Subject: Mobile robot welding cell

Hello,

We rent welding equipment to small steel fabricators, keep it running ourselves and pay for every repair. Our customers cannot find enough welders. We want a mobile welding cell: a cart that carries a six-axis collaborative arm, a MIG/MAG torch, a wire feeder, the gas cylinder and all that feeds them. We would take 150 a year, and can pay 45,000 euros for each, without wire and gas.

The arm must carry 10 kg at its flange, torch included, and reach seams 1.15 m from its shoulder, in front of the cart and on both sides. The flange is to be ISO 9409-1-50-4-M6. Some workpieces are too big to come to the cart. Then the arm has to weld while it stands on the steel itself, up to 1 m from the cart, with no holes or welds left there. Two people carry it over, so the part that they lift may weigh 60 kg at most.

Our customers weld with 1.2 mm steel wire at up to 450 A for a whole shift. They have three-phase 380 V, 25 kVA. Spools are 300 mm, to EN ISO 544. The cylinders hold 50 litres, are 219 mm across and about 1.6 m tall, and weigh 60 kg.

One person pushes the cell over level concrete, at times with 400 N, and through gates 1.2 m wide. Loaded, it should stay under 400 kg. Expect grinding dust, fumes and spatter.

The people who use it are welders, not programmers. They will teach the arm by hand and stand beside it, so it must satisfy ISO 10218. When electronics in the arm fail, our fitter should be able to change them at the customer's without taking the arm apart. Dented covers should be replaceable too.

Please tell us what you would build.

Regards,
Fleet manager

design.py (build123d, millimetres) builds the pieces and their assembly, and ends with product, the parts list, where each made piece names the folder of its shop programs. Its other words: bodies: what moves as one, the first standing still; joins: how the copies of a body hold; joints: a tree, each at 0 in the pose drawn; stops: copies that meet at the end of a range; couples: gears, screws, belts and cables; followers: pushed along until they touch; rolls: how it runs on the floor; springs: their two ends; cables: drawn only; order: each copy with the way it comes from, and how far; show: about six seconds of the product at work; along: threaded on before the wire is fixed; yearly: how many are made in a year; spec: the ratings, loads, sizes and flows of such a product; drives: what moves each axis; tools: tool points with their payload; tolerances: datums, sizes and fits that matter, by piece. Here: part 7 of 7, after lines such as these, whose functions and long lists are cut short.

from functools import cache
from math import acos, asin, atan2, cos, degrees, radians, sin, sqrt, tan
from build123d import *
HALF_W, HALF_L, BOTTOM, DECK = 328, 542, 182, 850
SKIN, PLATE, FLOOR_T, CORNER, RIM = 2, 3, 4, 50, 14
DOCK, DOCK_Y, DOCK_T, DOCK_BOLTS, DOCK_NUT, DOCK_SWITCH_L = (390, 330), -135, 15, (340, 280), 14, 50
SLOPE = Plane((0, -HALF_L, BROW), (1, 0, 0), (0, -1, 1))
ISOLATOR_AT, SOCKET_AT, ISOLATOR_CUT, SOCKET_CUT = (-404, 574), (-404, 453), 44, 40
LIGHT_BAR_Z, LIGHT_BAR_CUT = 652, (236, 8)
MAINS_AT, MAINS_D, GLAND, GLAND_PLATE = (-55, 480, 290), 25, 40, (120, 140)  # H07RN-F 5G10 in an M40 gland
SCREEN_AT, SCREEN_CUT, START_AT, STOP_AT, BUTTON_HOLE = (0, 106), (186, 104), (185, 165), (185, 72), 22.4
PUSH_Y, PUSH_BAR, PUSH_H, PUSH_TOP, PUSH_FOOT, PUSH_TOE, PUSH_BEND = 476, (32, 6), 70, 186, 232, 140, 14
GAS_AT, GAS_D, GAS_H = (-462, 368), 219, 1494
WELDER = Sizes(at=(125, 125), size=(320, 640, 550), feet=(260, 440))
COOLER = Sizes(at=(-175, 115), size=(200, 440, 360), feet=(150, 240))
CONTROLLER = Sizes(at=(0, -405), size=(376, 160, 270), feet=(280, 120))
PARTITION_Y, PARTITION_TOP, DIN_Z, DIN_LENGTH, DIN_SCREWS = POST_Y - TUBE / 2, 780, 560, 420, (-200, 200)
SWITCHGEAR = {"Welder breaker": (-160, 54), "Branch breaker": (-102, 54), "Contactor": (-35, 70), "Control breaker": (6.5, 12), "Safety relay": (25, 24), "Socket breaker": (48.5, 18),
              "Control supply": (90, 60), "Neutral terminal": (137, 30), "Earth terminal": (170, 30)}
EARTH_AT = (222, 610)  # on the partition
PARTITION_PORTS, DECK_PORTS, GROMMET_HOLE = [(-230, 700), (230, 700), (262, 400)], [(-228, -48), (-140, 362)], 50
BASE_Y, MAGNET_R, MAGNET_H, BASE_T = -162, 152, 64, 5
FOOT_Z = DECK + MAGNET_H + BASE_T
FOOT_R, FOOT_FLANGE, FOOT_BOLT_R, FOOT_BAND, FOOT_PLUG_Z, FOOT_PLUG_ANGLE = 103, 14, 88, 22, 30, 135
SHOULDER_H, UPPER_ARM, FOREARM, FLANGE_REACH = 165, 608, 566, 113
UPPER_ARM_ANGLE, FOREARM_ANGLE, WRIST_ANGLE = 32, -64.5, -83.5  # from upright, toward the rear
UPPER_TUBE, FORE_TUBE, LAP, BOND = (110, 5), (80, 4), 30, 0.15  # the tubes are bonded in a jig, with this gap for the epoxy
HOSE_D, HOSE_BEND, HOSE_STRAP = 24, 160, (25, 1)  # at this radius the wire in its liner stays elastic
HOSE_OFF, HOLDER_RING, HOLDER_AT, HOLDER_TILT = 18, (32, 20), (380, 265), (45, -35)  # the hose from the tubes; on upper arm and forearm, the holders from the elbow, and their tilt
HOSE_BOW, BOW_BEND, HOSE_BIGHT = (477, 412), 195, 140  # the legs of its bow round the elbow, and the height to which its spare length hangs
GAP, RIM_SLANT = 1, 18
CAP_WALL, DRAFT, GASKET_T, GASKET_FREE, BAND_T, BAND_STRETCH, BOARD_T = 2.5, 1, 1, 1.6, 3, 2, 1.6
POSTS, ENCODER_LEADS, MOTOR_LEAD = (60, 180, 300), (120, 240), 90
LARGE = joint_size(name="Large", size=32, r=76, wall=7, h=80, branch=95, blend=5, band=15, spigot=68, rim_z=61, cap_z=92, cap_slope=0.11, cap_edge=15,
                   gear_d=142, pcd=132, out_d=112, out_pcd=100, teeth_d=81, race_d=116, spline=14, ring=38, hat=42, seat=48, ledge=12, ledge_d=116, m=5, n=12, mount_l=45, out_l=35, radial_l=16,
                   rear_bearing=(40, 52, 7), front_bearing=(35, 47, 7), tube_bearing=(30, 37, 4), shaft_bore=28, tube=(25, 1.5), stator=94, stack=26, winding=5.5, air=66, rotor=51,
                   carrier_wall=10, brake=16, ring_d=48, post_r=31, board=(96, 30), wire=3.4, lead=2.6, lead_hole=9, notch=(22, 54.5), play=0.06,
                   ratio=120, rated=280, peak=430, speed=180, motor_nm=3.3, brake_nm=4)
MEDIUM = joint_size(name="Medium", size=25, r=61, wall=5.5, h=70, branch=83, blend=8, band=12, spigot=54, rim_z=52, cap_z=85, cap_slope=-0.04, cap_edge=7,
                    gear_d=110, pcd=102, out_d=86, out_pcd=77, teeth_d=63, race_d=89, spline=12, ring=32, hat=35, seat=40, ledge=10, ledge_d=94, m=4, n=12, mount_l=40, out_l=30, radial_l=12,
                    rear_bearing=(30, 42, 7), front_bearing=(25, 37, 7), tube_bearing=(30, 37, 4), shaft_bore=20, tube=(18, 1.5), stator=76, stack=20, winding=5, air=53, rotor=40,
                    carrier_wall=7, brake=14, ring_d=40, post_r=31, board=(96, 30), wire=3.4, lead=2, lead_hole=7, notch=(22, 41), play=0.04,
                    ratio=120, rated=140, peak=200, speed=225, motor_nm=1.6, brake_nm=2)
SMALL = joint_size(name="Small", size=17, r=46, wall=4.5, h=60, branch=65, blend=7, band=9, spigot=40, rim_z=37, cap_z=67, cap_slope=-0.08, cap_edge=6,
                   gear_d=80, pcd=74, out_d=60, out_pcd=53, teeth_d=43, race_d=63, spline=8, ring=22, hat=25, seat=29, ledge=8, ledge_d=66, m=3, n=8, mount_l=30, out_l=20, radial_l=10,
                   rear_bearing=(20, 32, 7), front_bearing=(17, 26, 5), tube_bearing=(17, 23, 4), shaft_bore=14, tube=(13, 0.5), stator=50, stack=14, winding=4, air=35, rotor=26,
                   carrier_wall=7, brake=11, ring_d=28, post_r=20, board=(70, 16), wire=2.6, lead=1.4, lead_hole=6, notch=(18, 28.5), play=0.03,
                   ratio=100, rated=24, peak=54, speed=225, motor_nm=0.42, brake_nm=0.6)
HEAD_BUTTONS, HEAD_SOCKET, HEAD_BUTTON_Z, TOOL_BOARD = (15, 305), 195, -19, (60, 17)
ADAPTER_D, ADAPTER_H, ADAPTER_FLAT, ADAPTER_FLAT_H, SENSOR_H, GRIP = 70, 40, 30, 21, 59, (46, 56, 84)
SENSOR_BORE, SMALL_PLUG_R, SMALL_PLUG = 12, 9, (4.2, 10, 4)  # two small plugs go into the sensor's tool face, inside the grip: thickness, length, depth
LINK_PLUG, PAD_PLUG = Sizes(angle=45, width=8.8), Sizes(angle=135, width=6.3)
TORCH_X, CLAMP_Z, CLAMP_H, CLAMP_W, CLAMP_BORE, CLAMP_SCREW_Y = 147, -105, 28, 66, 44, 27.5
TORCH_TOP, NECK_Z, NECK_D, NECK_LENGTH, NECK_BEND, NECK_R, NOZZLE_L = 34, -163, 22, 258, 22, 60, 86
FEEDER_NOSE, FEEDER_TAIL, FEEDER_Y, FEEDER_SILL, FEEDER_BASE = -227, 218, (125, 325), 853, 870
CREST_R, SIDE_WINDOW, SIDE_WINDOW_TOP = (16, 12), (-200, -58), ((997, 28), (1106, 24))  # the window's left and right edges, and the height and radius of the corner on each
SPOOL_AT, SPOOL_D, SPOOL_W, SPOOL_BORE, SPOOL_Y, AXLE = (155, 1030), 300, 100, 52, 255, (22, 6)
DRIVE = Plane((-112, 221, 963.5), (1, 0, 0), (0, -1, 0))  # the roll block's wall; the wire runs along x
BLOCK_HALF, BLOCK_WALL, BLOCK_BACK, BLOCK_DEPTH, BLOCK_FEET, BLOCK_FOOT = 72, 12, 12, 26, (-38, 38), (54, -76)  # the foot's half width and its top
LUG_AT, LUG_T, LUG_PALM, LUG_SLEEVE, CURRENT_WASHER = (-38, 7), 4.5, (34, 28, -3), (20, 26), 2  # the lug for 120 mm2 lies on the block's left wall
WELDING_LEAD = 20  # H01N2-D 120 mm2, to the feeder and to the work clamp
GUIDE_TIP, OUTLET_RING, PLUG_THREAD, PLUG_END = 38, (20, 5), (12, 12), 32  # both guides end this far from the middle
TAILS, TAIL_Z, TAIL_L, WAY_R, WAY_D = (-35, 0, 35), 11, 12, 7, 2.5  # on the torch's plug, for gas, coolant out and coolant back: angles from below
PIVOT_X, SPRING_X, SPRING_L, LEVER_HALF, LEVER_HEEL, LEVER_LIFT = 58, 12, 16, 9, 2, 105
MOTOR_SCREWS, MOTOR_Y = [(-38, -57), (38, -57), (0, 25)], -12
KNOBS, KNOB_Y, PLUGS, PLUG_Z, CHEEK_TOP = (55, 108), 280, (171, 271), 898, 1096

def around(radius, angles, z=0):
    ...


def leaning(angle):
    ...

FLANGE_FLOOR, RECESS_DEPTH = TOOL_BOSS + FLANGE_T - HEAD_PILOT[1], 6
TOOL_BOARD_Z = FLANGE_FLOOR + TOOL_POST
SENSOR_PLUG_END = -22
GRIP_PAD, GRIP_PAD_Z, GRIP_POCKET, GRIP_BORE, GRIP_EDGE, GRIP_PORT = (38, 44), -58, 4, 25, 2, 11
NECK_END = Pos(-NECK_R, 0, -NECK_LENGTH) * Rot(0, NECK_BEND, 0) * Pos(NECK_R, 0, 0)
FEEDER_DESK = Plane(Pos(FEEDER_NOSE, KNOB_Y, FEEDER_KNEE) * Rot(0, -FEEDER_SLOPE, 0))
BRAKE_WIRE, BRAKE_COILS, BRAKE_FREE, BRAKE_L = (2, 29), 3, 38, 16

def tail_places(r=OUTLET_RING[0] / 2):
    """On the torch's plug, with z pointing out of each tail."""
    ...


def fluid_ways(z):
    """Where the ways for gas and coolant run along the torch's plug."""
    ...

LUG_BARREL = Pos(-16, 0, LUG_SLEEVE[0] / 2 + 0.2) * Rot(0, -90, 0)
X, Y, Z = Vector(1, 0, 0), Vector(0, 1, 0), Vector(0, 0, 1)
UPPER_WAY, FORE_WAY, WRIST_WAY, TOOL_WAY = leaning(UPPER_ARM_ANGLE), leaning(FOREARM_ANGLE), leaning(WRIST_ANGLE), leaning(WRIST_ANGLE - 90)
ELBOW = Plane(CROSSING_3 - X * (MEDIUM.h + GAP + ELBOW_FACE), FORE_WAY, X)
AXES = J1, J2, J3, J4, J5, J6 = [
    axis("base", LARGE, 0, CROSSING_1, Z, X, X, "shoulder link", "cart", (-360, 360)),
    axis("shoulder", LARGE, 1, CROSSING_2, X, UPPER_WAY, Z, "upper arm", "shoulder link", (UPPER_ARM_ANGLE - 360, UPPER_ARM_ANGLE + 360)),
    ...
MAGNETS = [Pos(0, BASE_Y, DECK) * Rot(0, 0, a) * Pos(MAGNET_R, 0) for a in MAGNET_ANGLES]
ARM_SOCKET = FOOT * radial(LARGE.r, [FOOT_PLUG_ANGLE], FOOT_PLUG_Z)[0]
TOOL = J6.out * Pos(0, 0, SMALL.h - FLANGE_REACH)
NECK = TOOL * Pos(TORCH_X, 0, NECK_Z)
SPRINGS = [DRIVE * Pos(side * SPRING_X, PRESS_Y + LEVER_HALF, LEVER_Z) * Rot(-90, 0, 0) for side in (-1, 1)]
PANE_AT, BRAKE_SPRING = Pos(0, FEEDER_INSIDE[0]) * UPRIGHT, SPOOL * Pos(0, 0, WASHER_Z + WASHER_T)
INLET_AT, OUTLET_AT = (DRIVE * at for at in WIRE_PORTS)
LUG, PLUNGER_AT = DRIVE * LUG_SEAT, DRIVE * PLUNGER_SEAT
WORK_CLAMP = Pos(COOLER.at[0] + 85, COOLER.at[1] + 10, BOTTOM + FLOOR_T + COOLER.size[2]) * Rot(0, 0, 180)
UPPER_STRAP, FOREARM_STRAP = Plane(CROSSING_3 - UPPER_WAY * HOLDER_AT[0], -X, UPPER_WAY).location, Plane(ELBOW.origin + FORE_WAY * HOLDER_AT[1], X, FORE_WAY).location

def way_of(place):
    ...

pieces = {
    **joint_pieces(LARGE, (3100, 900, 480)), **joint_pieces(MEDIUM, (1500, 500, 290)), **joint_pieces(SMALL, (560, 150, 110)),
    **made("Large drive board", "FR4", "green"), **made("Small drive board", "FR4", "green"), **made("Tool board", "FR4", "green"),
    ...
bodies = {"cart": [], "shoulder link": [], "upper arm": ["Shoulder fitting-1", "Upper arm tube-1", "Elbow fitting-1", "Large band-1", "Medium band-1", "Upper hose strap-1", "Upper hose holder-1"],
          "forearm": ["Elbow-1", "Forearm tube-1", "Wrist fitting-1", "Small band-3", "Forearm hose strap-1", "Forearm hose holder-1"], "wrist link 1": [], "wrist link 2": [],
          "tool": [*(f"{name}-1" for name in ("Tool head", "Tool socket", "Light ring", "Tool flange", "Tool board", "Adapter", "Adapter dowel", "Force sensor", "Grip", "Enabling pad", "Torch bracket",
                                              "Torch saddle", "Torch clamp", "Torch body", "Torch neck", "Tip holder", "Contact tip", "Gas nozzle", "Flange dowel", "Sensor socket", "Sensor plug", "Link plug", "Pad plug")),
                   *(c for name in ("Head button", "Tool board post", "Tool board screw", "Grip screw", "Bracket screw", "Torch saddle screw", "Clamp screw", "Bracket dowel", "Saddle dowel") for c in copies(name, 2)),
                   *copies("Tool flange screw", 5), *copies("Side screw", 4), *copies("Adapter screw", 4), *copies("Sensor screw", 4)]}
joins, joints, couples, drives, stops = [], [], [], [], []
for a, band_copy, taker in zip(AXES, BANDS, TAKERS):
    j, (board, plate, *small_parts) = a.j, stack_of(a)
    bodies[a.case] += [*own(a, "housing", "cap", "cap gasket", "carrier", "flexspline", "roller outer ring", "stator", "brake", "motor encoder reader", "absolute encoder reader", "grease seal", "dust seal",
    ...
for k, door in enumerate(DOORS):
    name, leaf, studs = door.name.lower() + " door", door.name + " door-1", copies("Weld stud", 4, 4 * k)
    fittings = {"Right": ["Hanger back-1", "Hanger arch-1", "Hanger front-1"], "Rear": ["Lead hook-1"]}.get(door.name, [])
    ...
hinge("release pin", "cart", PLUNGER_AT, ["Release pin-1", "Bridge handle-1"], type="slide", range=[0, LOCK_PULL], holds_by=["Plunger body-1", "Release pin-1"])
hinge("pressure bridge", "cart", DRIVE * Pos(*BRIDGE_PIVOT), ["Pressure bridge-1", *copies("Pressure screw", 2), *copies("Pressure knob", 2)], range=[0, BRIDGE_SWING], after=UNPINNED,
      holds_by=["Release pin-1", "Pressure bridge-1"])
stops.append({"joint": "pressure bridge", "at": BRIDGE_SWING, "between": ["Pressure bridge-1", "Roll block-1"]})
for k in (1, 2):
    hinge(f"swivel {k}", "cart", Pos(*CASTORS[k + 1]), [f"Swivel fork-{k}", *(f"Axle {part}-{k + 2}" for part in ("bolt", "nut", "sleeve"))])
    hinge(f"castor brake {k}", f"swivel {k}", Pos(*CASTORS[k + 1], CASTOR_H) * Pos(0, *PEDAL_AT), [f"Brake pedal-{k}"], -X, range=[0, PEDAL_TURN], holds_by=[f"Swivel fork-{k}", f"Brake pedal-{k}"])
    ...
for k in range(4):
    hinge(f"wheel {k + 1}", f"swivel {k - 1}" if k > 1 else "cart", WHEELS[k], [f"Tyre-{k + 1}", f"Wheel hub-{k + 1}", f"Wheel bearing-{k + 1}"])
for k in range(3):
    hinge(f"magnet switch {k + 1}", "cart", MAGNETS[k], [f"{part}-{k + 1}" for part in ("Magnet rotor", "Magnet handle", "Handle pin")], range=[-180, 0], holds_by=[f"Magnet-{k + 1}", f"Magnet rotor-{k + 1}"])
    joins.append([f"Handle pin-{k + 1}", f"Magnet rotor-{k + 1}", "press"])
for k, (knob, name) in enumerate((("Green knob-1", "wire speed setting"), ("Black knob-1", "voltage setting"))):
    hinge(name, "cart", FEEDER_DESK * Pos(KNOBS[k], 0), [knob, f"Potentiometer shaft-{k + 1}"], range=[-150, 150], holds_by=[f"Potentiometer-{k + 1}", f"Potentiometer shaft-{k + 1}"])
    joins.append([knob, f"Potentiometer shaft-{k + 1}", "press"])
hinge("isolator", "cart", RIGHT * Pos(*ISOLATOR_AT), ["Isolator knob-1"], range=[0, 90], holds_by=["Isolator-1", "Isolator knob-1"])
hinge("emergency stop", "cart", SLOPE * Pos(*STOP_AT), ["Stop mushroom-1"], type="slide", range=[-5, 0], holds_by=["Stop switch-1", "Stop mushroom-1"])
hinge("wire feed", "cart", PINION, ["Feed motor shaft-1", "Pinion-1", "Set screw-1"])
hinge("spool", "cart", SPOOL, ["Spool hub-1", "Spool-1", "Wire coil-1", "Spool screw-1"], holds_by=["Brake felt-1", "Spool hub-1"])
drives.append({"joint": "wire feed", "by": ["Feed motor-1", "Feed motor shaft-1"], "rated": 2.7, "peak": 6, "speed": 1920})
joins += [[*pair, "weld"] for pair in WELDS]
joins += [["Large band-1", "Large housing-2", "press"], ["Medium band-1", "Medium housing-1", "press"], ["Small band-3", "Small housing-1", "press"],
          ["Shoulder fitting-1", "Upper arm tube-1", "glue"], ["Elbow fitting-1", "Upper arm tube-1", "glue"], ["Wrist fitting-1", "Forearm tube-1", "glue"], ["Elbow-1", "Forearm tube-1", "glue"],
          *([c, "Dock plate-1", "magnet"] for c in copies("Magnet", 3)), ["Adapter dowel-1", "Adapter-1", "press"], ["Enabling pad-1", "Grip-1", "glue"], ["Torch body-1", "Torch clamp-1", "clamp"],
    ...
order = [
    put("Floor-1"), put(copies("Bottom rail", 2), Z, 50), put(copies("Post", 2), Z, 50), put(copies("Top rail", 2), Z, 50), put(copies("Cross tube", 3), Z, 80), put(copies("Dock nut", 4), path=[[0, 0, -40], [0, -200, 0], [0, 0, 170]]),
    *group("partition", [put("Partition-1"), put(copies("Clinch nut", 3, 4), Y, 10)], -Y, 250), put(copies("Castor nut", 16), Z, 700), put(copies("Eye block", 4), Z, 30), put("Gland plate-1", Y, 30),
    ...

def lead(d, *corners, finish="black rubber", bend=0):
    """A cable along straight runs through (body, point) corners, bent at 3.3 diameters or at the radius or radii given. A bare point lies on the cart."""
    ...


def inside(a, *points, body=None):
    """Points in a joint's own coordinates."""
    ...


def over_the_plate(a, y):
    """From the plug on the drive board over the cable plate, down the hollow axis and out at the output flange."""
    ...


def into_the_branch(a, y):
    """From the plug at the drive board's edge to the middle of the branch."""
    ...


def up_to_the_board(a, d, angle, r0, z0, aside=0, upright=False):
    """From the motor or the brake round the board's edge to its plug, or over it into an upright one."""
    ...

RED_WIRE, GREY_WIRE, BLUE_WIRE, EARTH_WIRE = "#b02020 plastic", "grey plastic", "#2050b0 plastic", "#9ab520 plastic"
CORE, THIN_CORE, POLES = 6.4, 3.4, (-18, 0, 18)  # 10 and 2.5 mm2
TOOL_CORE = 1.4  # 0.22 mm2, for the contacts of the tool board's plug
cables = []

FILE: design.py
for side, colour in ((-1, RED_WIRE), (0, GREY_WIRE), (1, "black plastic")):
    thick, thin = side * (LARGE.wire + 0.4), side * (SMALL.wire + 1.1)
    plug = (ARM_SOCKET * Pos(0, -thick, -11)).position
    beside = plug - (ARM_SOCKET * Pos(0, 0, -11)).position
    chain = [(LARGE, over_the_plate(J1, thick)[:3] + inside(J1, (0, thick, 0)) + [("cart", Vector(0, BASE_Y, plug.Z) + beside), ("cart", plug)]),
             (LARGE, into_the_branch(J1, thick) + over_the_plate(J2, -thick)[::-1]),
             (MEDIUM, into_the_branch(J2, thick) + into_the_branch(J3, -thick)[::-1]),
             (SMALL, over_the_plate(J3, thin) + [("forearm", ELBOW.origin + ELBOW.y_dir * thin)] + into_the_branch(J4, thin)[::-1]),
             (SMALL, over_the_plate(J4, thin) + into_the_branch(J5, -thin)[::-1]),
             (SMALL, over_the_plate(J5, thin) + into_the_branch(J6, thin)[::-1])]
    cables += [*(lead(j.wire, *way, finish=colour) for j, way in chain),
               lead(TOOL_CORE if side else SMALL.wire, *over_the_plate(J6, thin), ("tool", (TOOL * Pos(0, -thin, TOOL_BOARD_Z + BOARD_T)).position), finish=colour)]
for a in AXES:
    j = a.j
    cables += [*(up_to_the_board(a, j.lead, MOTOR_LEAD, j.stator / 2 - 2.5, j.brake_z - 6, k * (j.lead + 0.1), j is not SMALL) for k in (-1, 0, 1)),
               *(up_to_the_board(a, 1.4, angle, j.stator / 2, j.brake_z + 7) for angle in (268, 272)),
               *(lead(1.5, *inside(a, *[at.position for z in ends for at in around(j.post_r + 1, [angle], z)]), finish="white plastic")
                 for angle, ends in zip(ENCODER_LEADS, ((j.reader_z + 2, j.board_z), (j.absolute_z, j.board_z + BOARD_T))))]


def in_tool(d, *points):
    return lead(d, *[("tool", (TOOL * Pos(*p)).position) for p in points], finish=GREY_WIRE)


def in_grip(r, angle, z, aside=0):
    return Vector(r, aside, z - ADAPTER_H - SENSOR_H).rotate(Axis.Z, angle)


HEAD_Z, PLUG_TAIL = FLANGE_REACH - SMALL.h - GAP + HEAD_BUTTON_Z, SMALL_PLUG[2] - SMALL_PLUG[1]
PAD_SLACK = [(GRIP[0] / 2 - GRIP_POCKET, GRIP_PAD_Z), (9, GRIP_PAD_Z), (9, -42), (-0.5, -42), (-0.5, -74), (-10, -74), (-10, -45)]
cables += [in_tool(1, *[Vector(r, 0, z).rotate(Axis.Z, angle) for r, z in ((SMALL.r - 12.5, HEAD_Z + 2), (24, HEAD_Z + 2), (24, TOOL_BOARD_Z + BOARD_T))])
           for middle in (*HEAD_BUTTONS, HEAD_SOCKET) for angle in (middle - 2, middle + 2)]
cables += [*(in_tool(2.5, (x, 0, FLANGE_FLOOR + 2), (x, 0, TOOL_BOARD_Z)) for x in (-6, 6)),
           # the sensor plug's lead runs through adapter and sensor; its loop, and 70 mm of the pad's lead, lie in the grip
           in_tool(2.5, (0, 0, SENSOR_PLUG_END), *[in_grip(r, LINK_PLUG.angle, z) for r, z in ((0, -4), (-8, -18), (-8, -34), (SMALL_PLUG_R, -34), (SMALL_PLUG_R, PLUG_TAIL))]),
           *(in_tool(1.4, *[in_grip(r, 0, z, y) for r, z in PAD_SLACK], *[in_grip(SMALL_PLUG_R, PAD_PLUG.angle, z, -y) for z in (-30, PLUG_TAIL)]) for y in (-1, 1))]

GEAR_Y, GEAR_TOP, GEAR_LOW = PARTITION_Y - SKIN - 28, DIN_Z + 42, DIN_Z - 42
AT = {name: x for name, (x, _) in SWITCHGEAR.items()}
(LEFT_PORT, PORT_Z), (RIGHT_PORT, _), (MAINS_PORT, MAINS_PORT_Z) = PARTITION_PORTS
(ARM_X, ARM_Y), (FEED_X, FEED_Y) = DECK_PORTS
CONTROLLER_TOP = BOTTOM + FLOOR_T + CONTROLLER.size[2]
WELDER_FACE, WELDER_SIDE, SIDE = WELDER.at[1] - WELDER.size[1] / 2, WELDER.at[0] - WELDER.size[0] / 2, HALF_W - 40
COOLER_FACE, COOLER_BACK = (COOLER.at[1] + side * COOLER.size[1] / 2 for side in (-1, 1))


def jumper(d, a, b, z, loop, y, x=(0, 0), **more):
    """From one unit on the rail to another, over their tops or under them."""
    start, end, y = AT[a] + x[0], AT[b] + x[1], GEAR_Y + y
    return lead(d, (start, y, z), (start, y, z + loop), (end, y, z + loop), (end, y, z), **more)


def from_rail(d, name, x, y, first, *corners, **more):
    """Up from the top of a unit on the rail, or down from its underside, to the first height."""
    return lead(d, (AT[name] + x, GEAR_Y + y, GEAR_TOP if first > DIN_Z else GEAR_LOW), (AT[name] + x, GEAR_Y + y, first), *corners, **more)


def to_isolator(k, name, x, **more):
    """The k-th of the five cores that leave the isolator's top."""
    across, z, y = HALF_W - 66 + 7.5 * k, 720 + 9 * k, ISOLATOR_AT[0]
    return from_rail(CORE, name, x, 11, z, (AT[name] + x, y, z), (across, y, z), (across, y, ISOLATOR_AT[1] + ISOLATOR_CUT / 2), **more)

def to_welder(k, name, x, **more):
    """The k-th of the four cores through the right port."""
    z = PORT_Z - 12 + 8 * k
    return from_rail(CORE, name, x, -15, z, (RIGHT_PORT, GEAR_Y - 15, z), (RIGHT_PORT, WELDER_FACE, z), **more)


def to_cooler(x, z):
    """The last corners of a lead through the left port."""
    return [(x, GEAR_Y - 5, z), (x, COOLER_FACE - 45, z), (x, COOLER_FACE - 45, 500), (x, COOLER_FACE, 500)]


def up_the_port(x, y, low, high):
    """The first corners of a lead from the power source's side up through the deck to the feeder."""
    return [(WELDER_SIDE, FEED_Y + y, low), (FEED_X + x, FEED_Y + y, low), (FEED_X + x, FEED_Y + y, high)]


def coiled(corners, count, step):
    """Spare length, laid in turns round four corners; each corner lies a step on from the last."""
    return [Vector(corners[n % 4]) + step * n for n in range(count)]


def behind(at, depth):
    """The last corners of a lead to a part on the control slope."""
    return [SLOPE.from_local_coords((*at, -depth - 25)), SLOPE.from_local_coords((*at, -depth))]


TAIL_LEVELS = (880, 890, 900)


def to_tail(k):
    """The last corners of a hose: in at the feeder's rear window, beside the motor and onto a tail of the torch's plug."""
    at, z = OUTLET_AT * tail_places()[k], TAIL_LEVELS[k]
    tip, way = (at * Pos(0, 0, TAIL_L)).position, way_of(at)
    return [(SIDE_WINDOW[0] + 16, FEEDER_Y[1] + 10, z), (tip.X, DRIVE.origin.Y + 54, z), tip + way * ((z - tip.Z) / way.Z), tip]


OUTLET, LUG_END = (OUTLET_AT * Pos(0, 0, PLUG_END)).position, (LUG * LUG_BARREL * Pos(0, 0, LUG_SLEEVE[1])).position
HOSE_TOP, WORK_SOCKET = (TOOL * Pos(TORCH_X, 0, TORCH_TOP - 12)).position, Vector(WELDER.at[0] - WELDER.size[0] / 4, WELDER_FACE + WELDER.size[1] - 8, BOTTOM + FLOOR_T + 110)
CLAMP_END, DOCK_SWITCH = (WORK_CLAMP * Pos(0, 0, 13)).position, (MAGNETS[1] * Pos(0, 0, -DOCK_SWITCH_L)).position
WORK_COIL = [(CLAMP_END.X + x, CLAMP_END.Y + y, CLAMP_END.Z) for x, y in ((0, -215), (-160, -215), (-160, -10), (0, -10))]
ARM_COIL = [(-232, y, z) for y, z in ((-345, 250), (-480, 250), (-480, 480), (-345, 480))]
UPPER_HOSE, FOREARM_HOSE = ((at * Pos(tube[0] / 2 + HOSE_OFF, 0)).position for at, tube in ((UPPER_STRAP, UPPER_TUBE), (FOREARM_STRAP, FORE_TUBE)))
UPPER_AIM, FOREARM_AIM = leaning(UPPER_ARM_ANGLE + HOLDER_TILT[0]), leaning(FOREARM_ANGLE + HOLDER_TILT[1])
HOSE_X, HOSE_IN, HOSE_OUT = OUTLET.X - HOSE_BEND - 8, UPPER_HOSE - UPPER_AIM * (HOSE_BEND + 12), FOREARM_HOSE + FOREARM_AIM * HOSE_BEND
cables += [
    lead(MAINS_D, Vector(MAINS_AT) + Y * 36, (MAINS_AT[0], -252, MAINS_AT[2]), (MAINS_PORT, -252, MAINS_PORT_Z), (MAINS_PORT, -424, MAINS_PORT_Z), (MAINS_PORT + 12, -414, ISOLATOR_AT[1] - ISOLATOR_CUT / 2)),
    to_isolator(0, "Earth terminal", -8, finish=EARTH_WIRE), to_isolator(1, "Neutral terminal", 6, finish=BLUE_WIRE), to_welder(0, "Earth terminal", 8, finish=EARTH_WIRE),
    *(core for k, x in enumerate(POLES) for core in (
        to_isolator(k + 2, "Welder breaker", x), to_welder(3 - k, "Contactor", x),
        jumper(CORE, "Welder breaker", "Branch breaker", GEAR_TOP, 26, -1 - 7 * k, (x, x)), jumper(CORE, "Welder breaker", "Contactor", GEAR_LOW, -28, -1 - 7 * k, (x, x)))),
    jumper(CORE, "Branch breaker", "Socket breaker", GEAR_TOP, 28, 19, (POLES[2], -4)), jumper(THIN_CORE, "Branch breaker", "Control supply", GEAR_LOW, -23, 15, (POLES[2], -15)),
    from_rail(THIN_CORE, "Branch breaker", 0, 8, CONTROLLER_TOP), from_rail(9, "Branch breaker", POLES[0], 17, 480, (LEFT_PORT + 8, GEAR_Y + 17, 480), *to_cooler(LEFT_PORT + 8, PORT_Z + 10)),
    from_rail(7, "Socket breaker", 0, -7, 490, (200, GEAR_Y - 7, 490), (240, -392, 454), (HALF_W - 26, -392, 454)),
    from_rail(THIN_CORE, "Neutral terminal", 5, 9, CONTROLLER_TOP, finish=BLUE_WIRE), jumper(THIN_CORE, "Neutral terminal", "Control supply", GEAR_LOW, -16, 3, (-7, 10), finish=BLUE_WIRE),
    jumper(THIN_CORE, "Neutral terminal", "Socket breaker", GEAR_TOP, 20, 5, (-7, 4), finish=BLUE_WIRE),
    from_rail(CORE, "Earth terminal", 8, 0, 655, *[(EARTH_AT[0], PARTITION_Y - SKIN - 3.5, z) for z in (655, EARTH_AT[1] + 19)], finish=EARTH_WIRE),
    from_rail(THIN_CORE, "Earth terminal", -10, 9, CONTROLLER_TOP, finish=EARTH_WIRE), jumper(THIN_CORE, "Earth terminal", "Control supply", GEAR_TOP, 14, -11, (-10, 20), finish=EARTH_WIRE),
    from_rail(THIN_CORE, "Earth terminal", 8, 0, 503, (215, GEAR_Y, 503), (245, -394, 464), (HALF_W - 26, -394, 464), finish=EARTH_WIRE),
    from_rail(THIN_CORE, "Earth terminal", 0, 22, 468, (LEFT_PORT + 1, GEAR_Y + 22, 468), *to_cooler(LEFT_PORT + 1, PORT_Z + 2), finish=EARTH_WIRE),
    *(jumper(THIN_CORE, "Control supply", "Control breaker", GEAR_TOP, 14, y, finish=colour) for y, colour in ((-14, RED_WIRE), (-19, BLUE_WIRE))),
    jumper(3, "Control breaker", "Safety relay", GEAR_TOP, 14, 12, (3, 6)), jumper(3, "Safety relay", "Contactor", GEAR_TOP, 14, -7, (0, 28)), *(from_rail(5, "Safety relay", x, 0, CONTROLLER_TOP) for x in (-4, 4)),
    from_rail(5, "Safety relay", -5, 0, 650, *behind(STOP_AT, 52)), from_rail(4, "Safety relay", 5, 0, 720, *behind(START_AT, 36)),
    from_rail(4, "Control breaker", 3, 5, 672, *behind((30, SCREEN_AT[1]), 34)), lead(5, (-60, -440, CONTROLLER_TOP), (-60, -440, 640), *behind((-30, SCREEN_AT[1]), 34)),
    from_rail(3, "Control breaker", 3, -1, 630, (60, -480, LIGHT_BAR_Z), (60, 12 - HALF_L, LIGHT_BAR_Z)),
    from_rail(3, "Control breaker", -3, -1, 624, (0, -430, 624), (-200, -425, 604), (-SIDE, -425, 604)),
    from_rail(3, "Control breaker", 0, -18, 475, (220, -358, 465), (230, -358, 340), (SIDE, -358, 340)),
    from_rail(3, "Control breaker", -3, 5, 768, (LEFT_PORT + 40, GEAR_Y, 768), (LEFT_PORT - 12, GEAR_Y, PORT_Z + 10), (LEFT_PORT - 12, -290, PORT_Z + 10), (2 - SIDE, -215, 672), (2 - SIDE, 320, 672), (-SIDE - 10, 336, 672)),
    lead(3, (-SIDE, 340, 588), (8 - SIDE, 340, 576), (8 - SIDE, 340, 372), (-SIDE, 340, 360)),
    lead(5, (170, -385, CONTROLLER_TOP), (170, -385, 520), (RIGHT_PORT + 13, -385, 560), (RIGHT_PORT + 13, -385, PORT_Z), (RIGHT_PORT + 13, WELDER_FACE, PORT_Z)),
    lead(4, DOCK_SWITCH, (DOCK_SWITCH.X, DOCK_SWITCH.Y, PORT_Z - 5), (LEFT_PORT + 15, DOCK_SWITCH.Y, PORT_Z - 5), (LEFT_PORT + 15, -400, PORT_Z - 5), (-150, -400, 520), (-150, -400, CONTROLLER_TOP)),
    # the arm's lead has 2.7 m to spare beside the controller, for work up to 1.6 m from the dock, down to the floor
    lead(13, (-CONTROLLER.size[0] / 2, -345, 420), (ARM_COIL[0][0], -345, 420), *coiled(ARM_COIL, 18, X * -3.5), (-291.5, -480, 560), (LEFT_PORT - 8, -440, PORT_Z - 8), (LEFT_PORT - 8, -250, PORT_Z - 8),
         (LEFT_PORT - 8, -250, 780), (ARM_X, ARM_Y + 8, 780), (ARM_X, ARM_Y + 8, FOOT_Z + FOOT_PLUG_Z), *[(ARM_SOCKET * Pos(0, 0, z)).position for z in (105, 60)]),
    lead(3, (COOLER.at[0] + COOLER.size[0] / 2, -60, 500), (WELDER_SIDE, -60, 500)),
    # the work lead, 4.5 m long, is coiled with its clamp on the cooler, and goes out by the rear opening for use
    lead(WELDING_LEAD, CLAMP_END, *coiled(WORK_COIL, 22, Z * (WELDING_LEAD + 1) / 4), (WORK_COIL[1][0], 440, 690), (WORK_SOCKET.X, WORK_SOCKET.Y + 68, 690), WORK_SOCKET + Y * 68, WORK_SOCKET),
    # welding current, gas, and coolant out and back go through the deck to the roll block and the torch's plug
    lead(WELDING_LEAD, *up_the_port(0, -11, 712, LUG_END.Z), LUG_END + Y * 25, LUG_END), lead(7, *up_the_port(-15, -1, 640, TAIL_LEVELS[0]), *to_tail(0)),
    *(lead(7, (FEED_X + x, COOLER_BACK, 510), (FEED_X + x, FEED_Y + y + 20, 510), (FEED_X + x, FEED_Y + y, 800), (FEED_X + x, FEED_Y + y, TAIL_LEVELS[k]), *to_tail(k), finish=colour)
      for k, x, y, colour in ((1, -12, 7, BLUE_WIRE), (2, -4, 13, RED_WIRE))),
    lead(7, *up_the_port(5, 16, 650, 945), (GAS_AT[0] + 72, GAS_AT[1] + 96, 945), (GAS_AT[0] + 72, GAS_AT[1] + 96, BOTTOM + GAS_H + 10), (GAS_AT[0] + 17, GAS_AT[1] + 22, BOTTOM + GAS_H + 80)),
    lead(5, *up_the_port(15, 2, 690, DRIVE.origin.Z + MOTOR_Y), *[DRIVE.from_local_coords((0, MOTOR_Y, -BLOCK_BACK - z)) for z in (108, 78)]),
    *(lead(3, *up_the_port(4 + 4 * k, 5, 660 + 8 * k, 1000), *[FEEDER_DESK.from_local_coords((x, y, z)) for y, z in ((60, -40), (0, -40), (0, -18))]) for k, x in enumerate(KNOBS)),
    lead(1.2, (SPOOL_AT[0] - 22, OUTLET.Y, SPOOL_AT[1] - 104), (INLET_AT.position.X + 40, OUTLET.Y, OUTLET.Z), OUTLET, finish="bright steel"),
    # The torch's hose package, 4.9 m long, holds liner, water-cooled power cable, gas and coolant
    # 2.8 m of it hang in a bight beside the cart: enough for every pose on the dock, and with the base up to 1.6 m from it, down to the floor.
    # Between the two holders 1.15 m stand in a bow round the outside of the elbow, which keeps the least radius from straight to a fold of 140 degrees.
    # While it is fitted, the controller keeps the elbow within these, the base within 180 degrees each way, the wrists within 120 and the tool's roll within 110.
    lead(HOSE_D, OUTLET, (HOSE_X, OUTLET.Y, OUTLET.Z), (HOSE_X, OUTLET.Y, HOSE_BIGHT), (HOSE_X, HOSE_IN.Y, HOSE_BIGHT), (HOSE_X, HOSE_IN.Y, HOSE_IN.Z), ("upper arm", HOSE_IN),
         ("upper arm", UPPER_HOSE + UPPER_AIM * HOSE_BOW[0]), ("forearm", FOREARM_HOSE - FOREARM_AIM * HOSE_BOW[1]), ("forearm", HOSE_OUT),
         ("wrist link 1", HOSE_OUT + leaning(FOREARM_ANGLE + 50) * 330), ("tool", HOSE_TOP - TOOL_WAY * 290), ("tool", HOSE_TOP), bend=[HOSE_BEND] * 5 + [BOW_BEND] * 2 + [HOSE_BEND] * 3)]

product = {
    "name": "Mobile cobot welding cell",
    "yearly": 150,
    "pieces": pieces,
    "bodies": bodies,
    "joins": joins,
    "joints": joints,
    "stops": stops,
    "couples": couples,
    "followers": [{"joint": f"spring pin {k}", "between": [f"Spring pin-{k}", f"Pressure screw-{k}"], "toward": 1} for k in (1, 2)],
    "drives": drives,
    "springs": [{"copy": f"Pressure spring-{k + 1}", "from": [f"pressure lever {k + 1}", list(at.position)], "to": [f"spring pin {k + 1}", list((at * Pos(0, 0, SPRING_L)).position)]} for k, at in enumerate(SPRINGS)]
    + [{"copy": "Spool brake spring-1", "from": ["cart", list(BRAKE_SPRING.position)], "to": ["cart", list((BRAKE_SPRING * Pos(0, 0, BRAKE_L)).position)]}],
    "rolls": {"along": [0, 1, 0], "wheels": [[f"wheel {k}", f"Tyre-{k}"] for k in (1, 2, 3, 4)]},
    "tools": [{"on": "Tool flange-1", "at": list(TOOL.position), "payload_kg": 10}],
    "tolerances": {"together": [["Foot", "Base plate"], ["Tool head", "Tool flange"], ["Adapter", "Torch bracket"]]},  # their dowel holes are reamed through both
    "cables": cables,
    "order": order,
    "show": [{"move": {"base": -35, "shoulder": 62, "elbow": 18, "wrist 1": 68, "wrist 2": 25, "tool roll": -40}, "seconds": 2},
             {"light": True, "seconds": 0.2},
             {"move": {"base": 35, "wrist 2": -25, "tool roll": 40, "wire feed": -1440, "pressure roll 1": -785, "pressure roll 2": -785, "spool": -150}, "seconds": 2.5, "steady": True},
             {"move": {"base": 0, "shoulder": 0, "elbow": 0, "wrist 1": 0, "wrist 2": 0, "tool roll": 0}, "seconds": 1.8}],
    # grams: an estimate for the loaded cell, of which the arm is about 39 kg
    "spec": {"grams": 330000, "volts": 380, "watts": 25000, "mates": [["Tool flange-1", "PCD 50"]],
             "loads": [{"on": "Push rail-1", "newtons": 400, "way": [0, -1, 0], "at": [0, PUSH_Y, DECK + PUSH_H]}, {"on": "Tool flange-1", "newtons": 100, "way": [0, 0, -1], "at": list(TOOL.position)}],
             "flows": [{"of": "shielding gas", "bar": 0.2, "in": list((OUTLET_AT * tail_places()[0] * Pos(0, 0, 10)).position), "out": list((OUTLET_AT * fluid_ways(PLUG_END - 3)[0]).position), "bore": 1.5},
                       {"of": "shielding gas", "bar": 0.2, "in": list(HOSE_TOP + TOOL_WAY * 3), "out": list((NECK * NECK_END * Pos(6, 0, 3 - NOZZLE_L)).position), "bore": 1.5}]}}
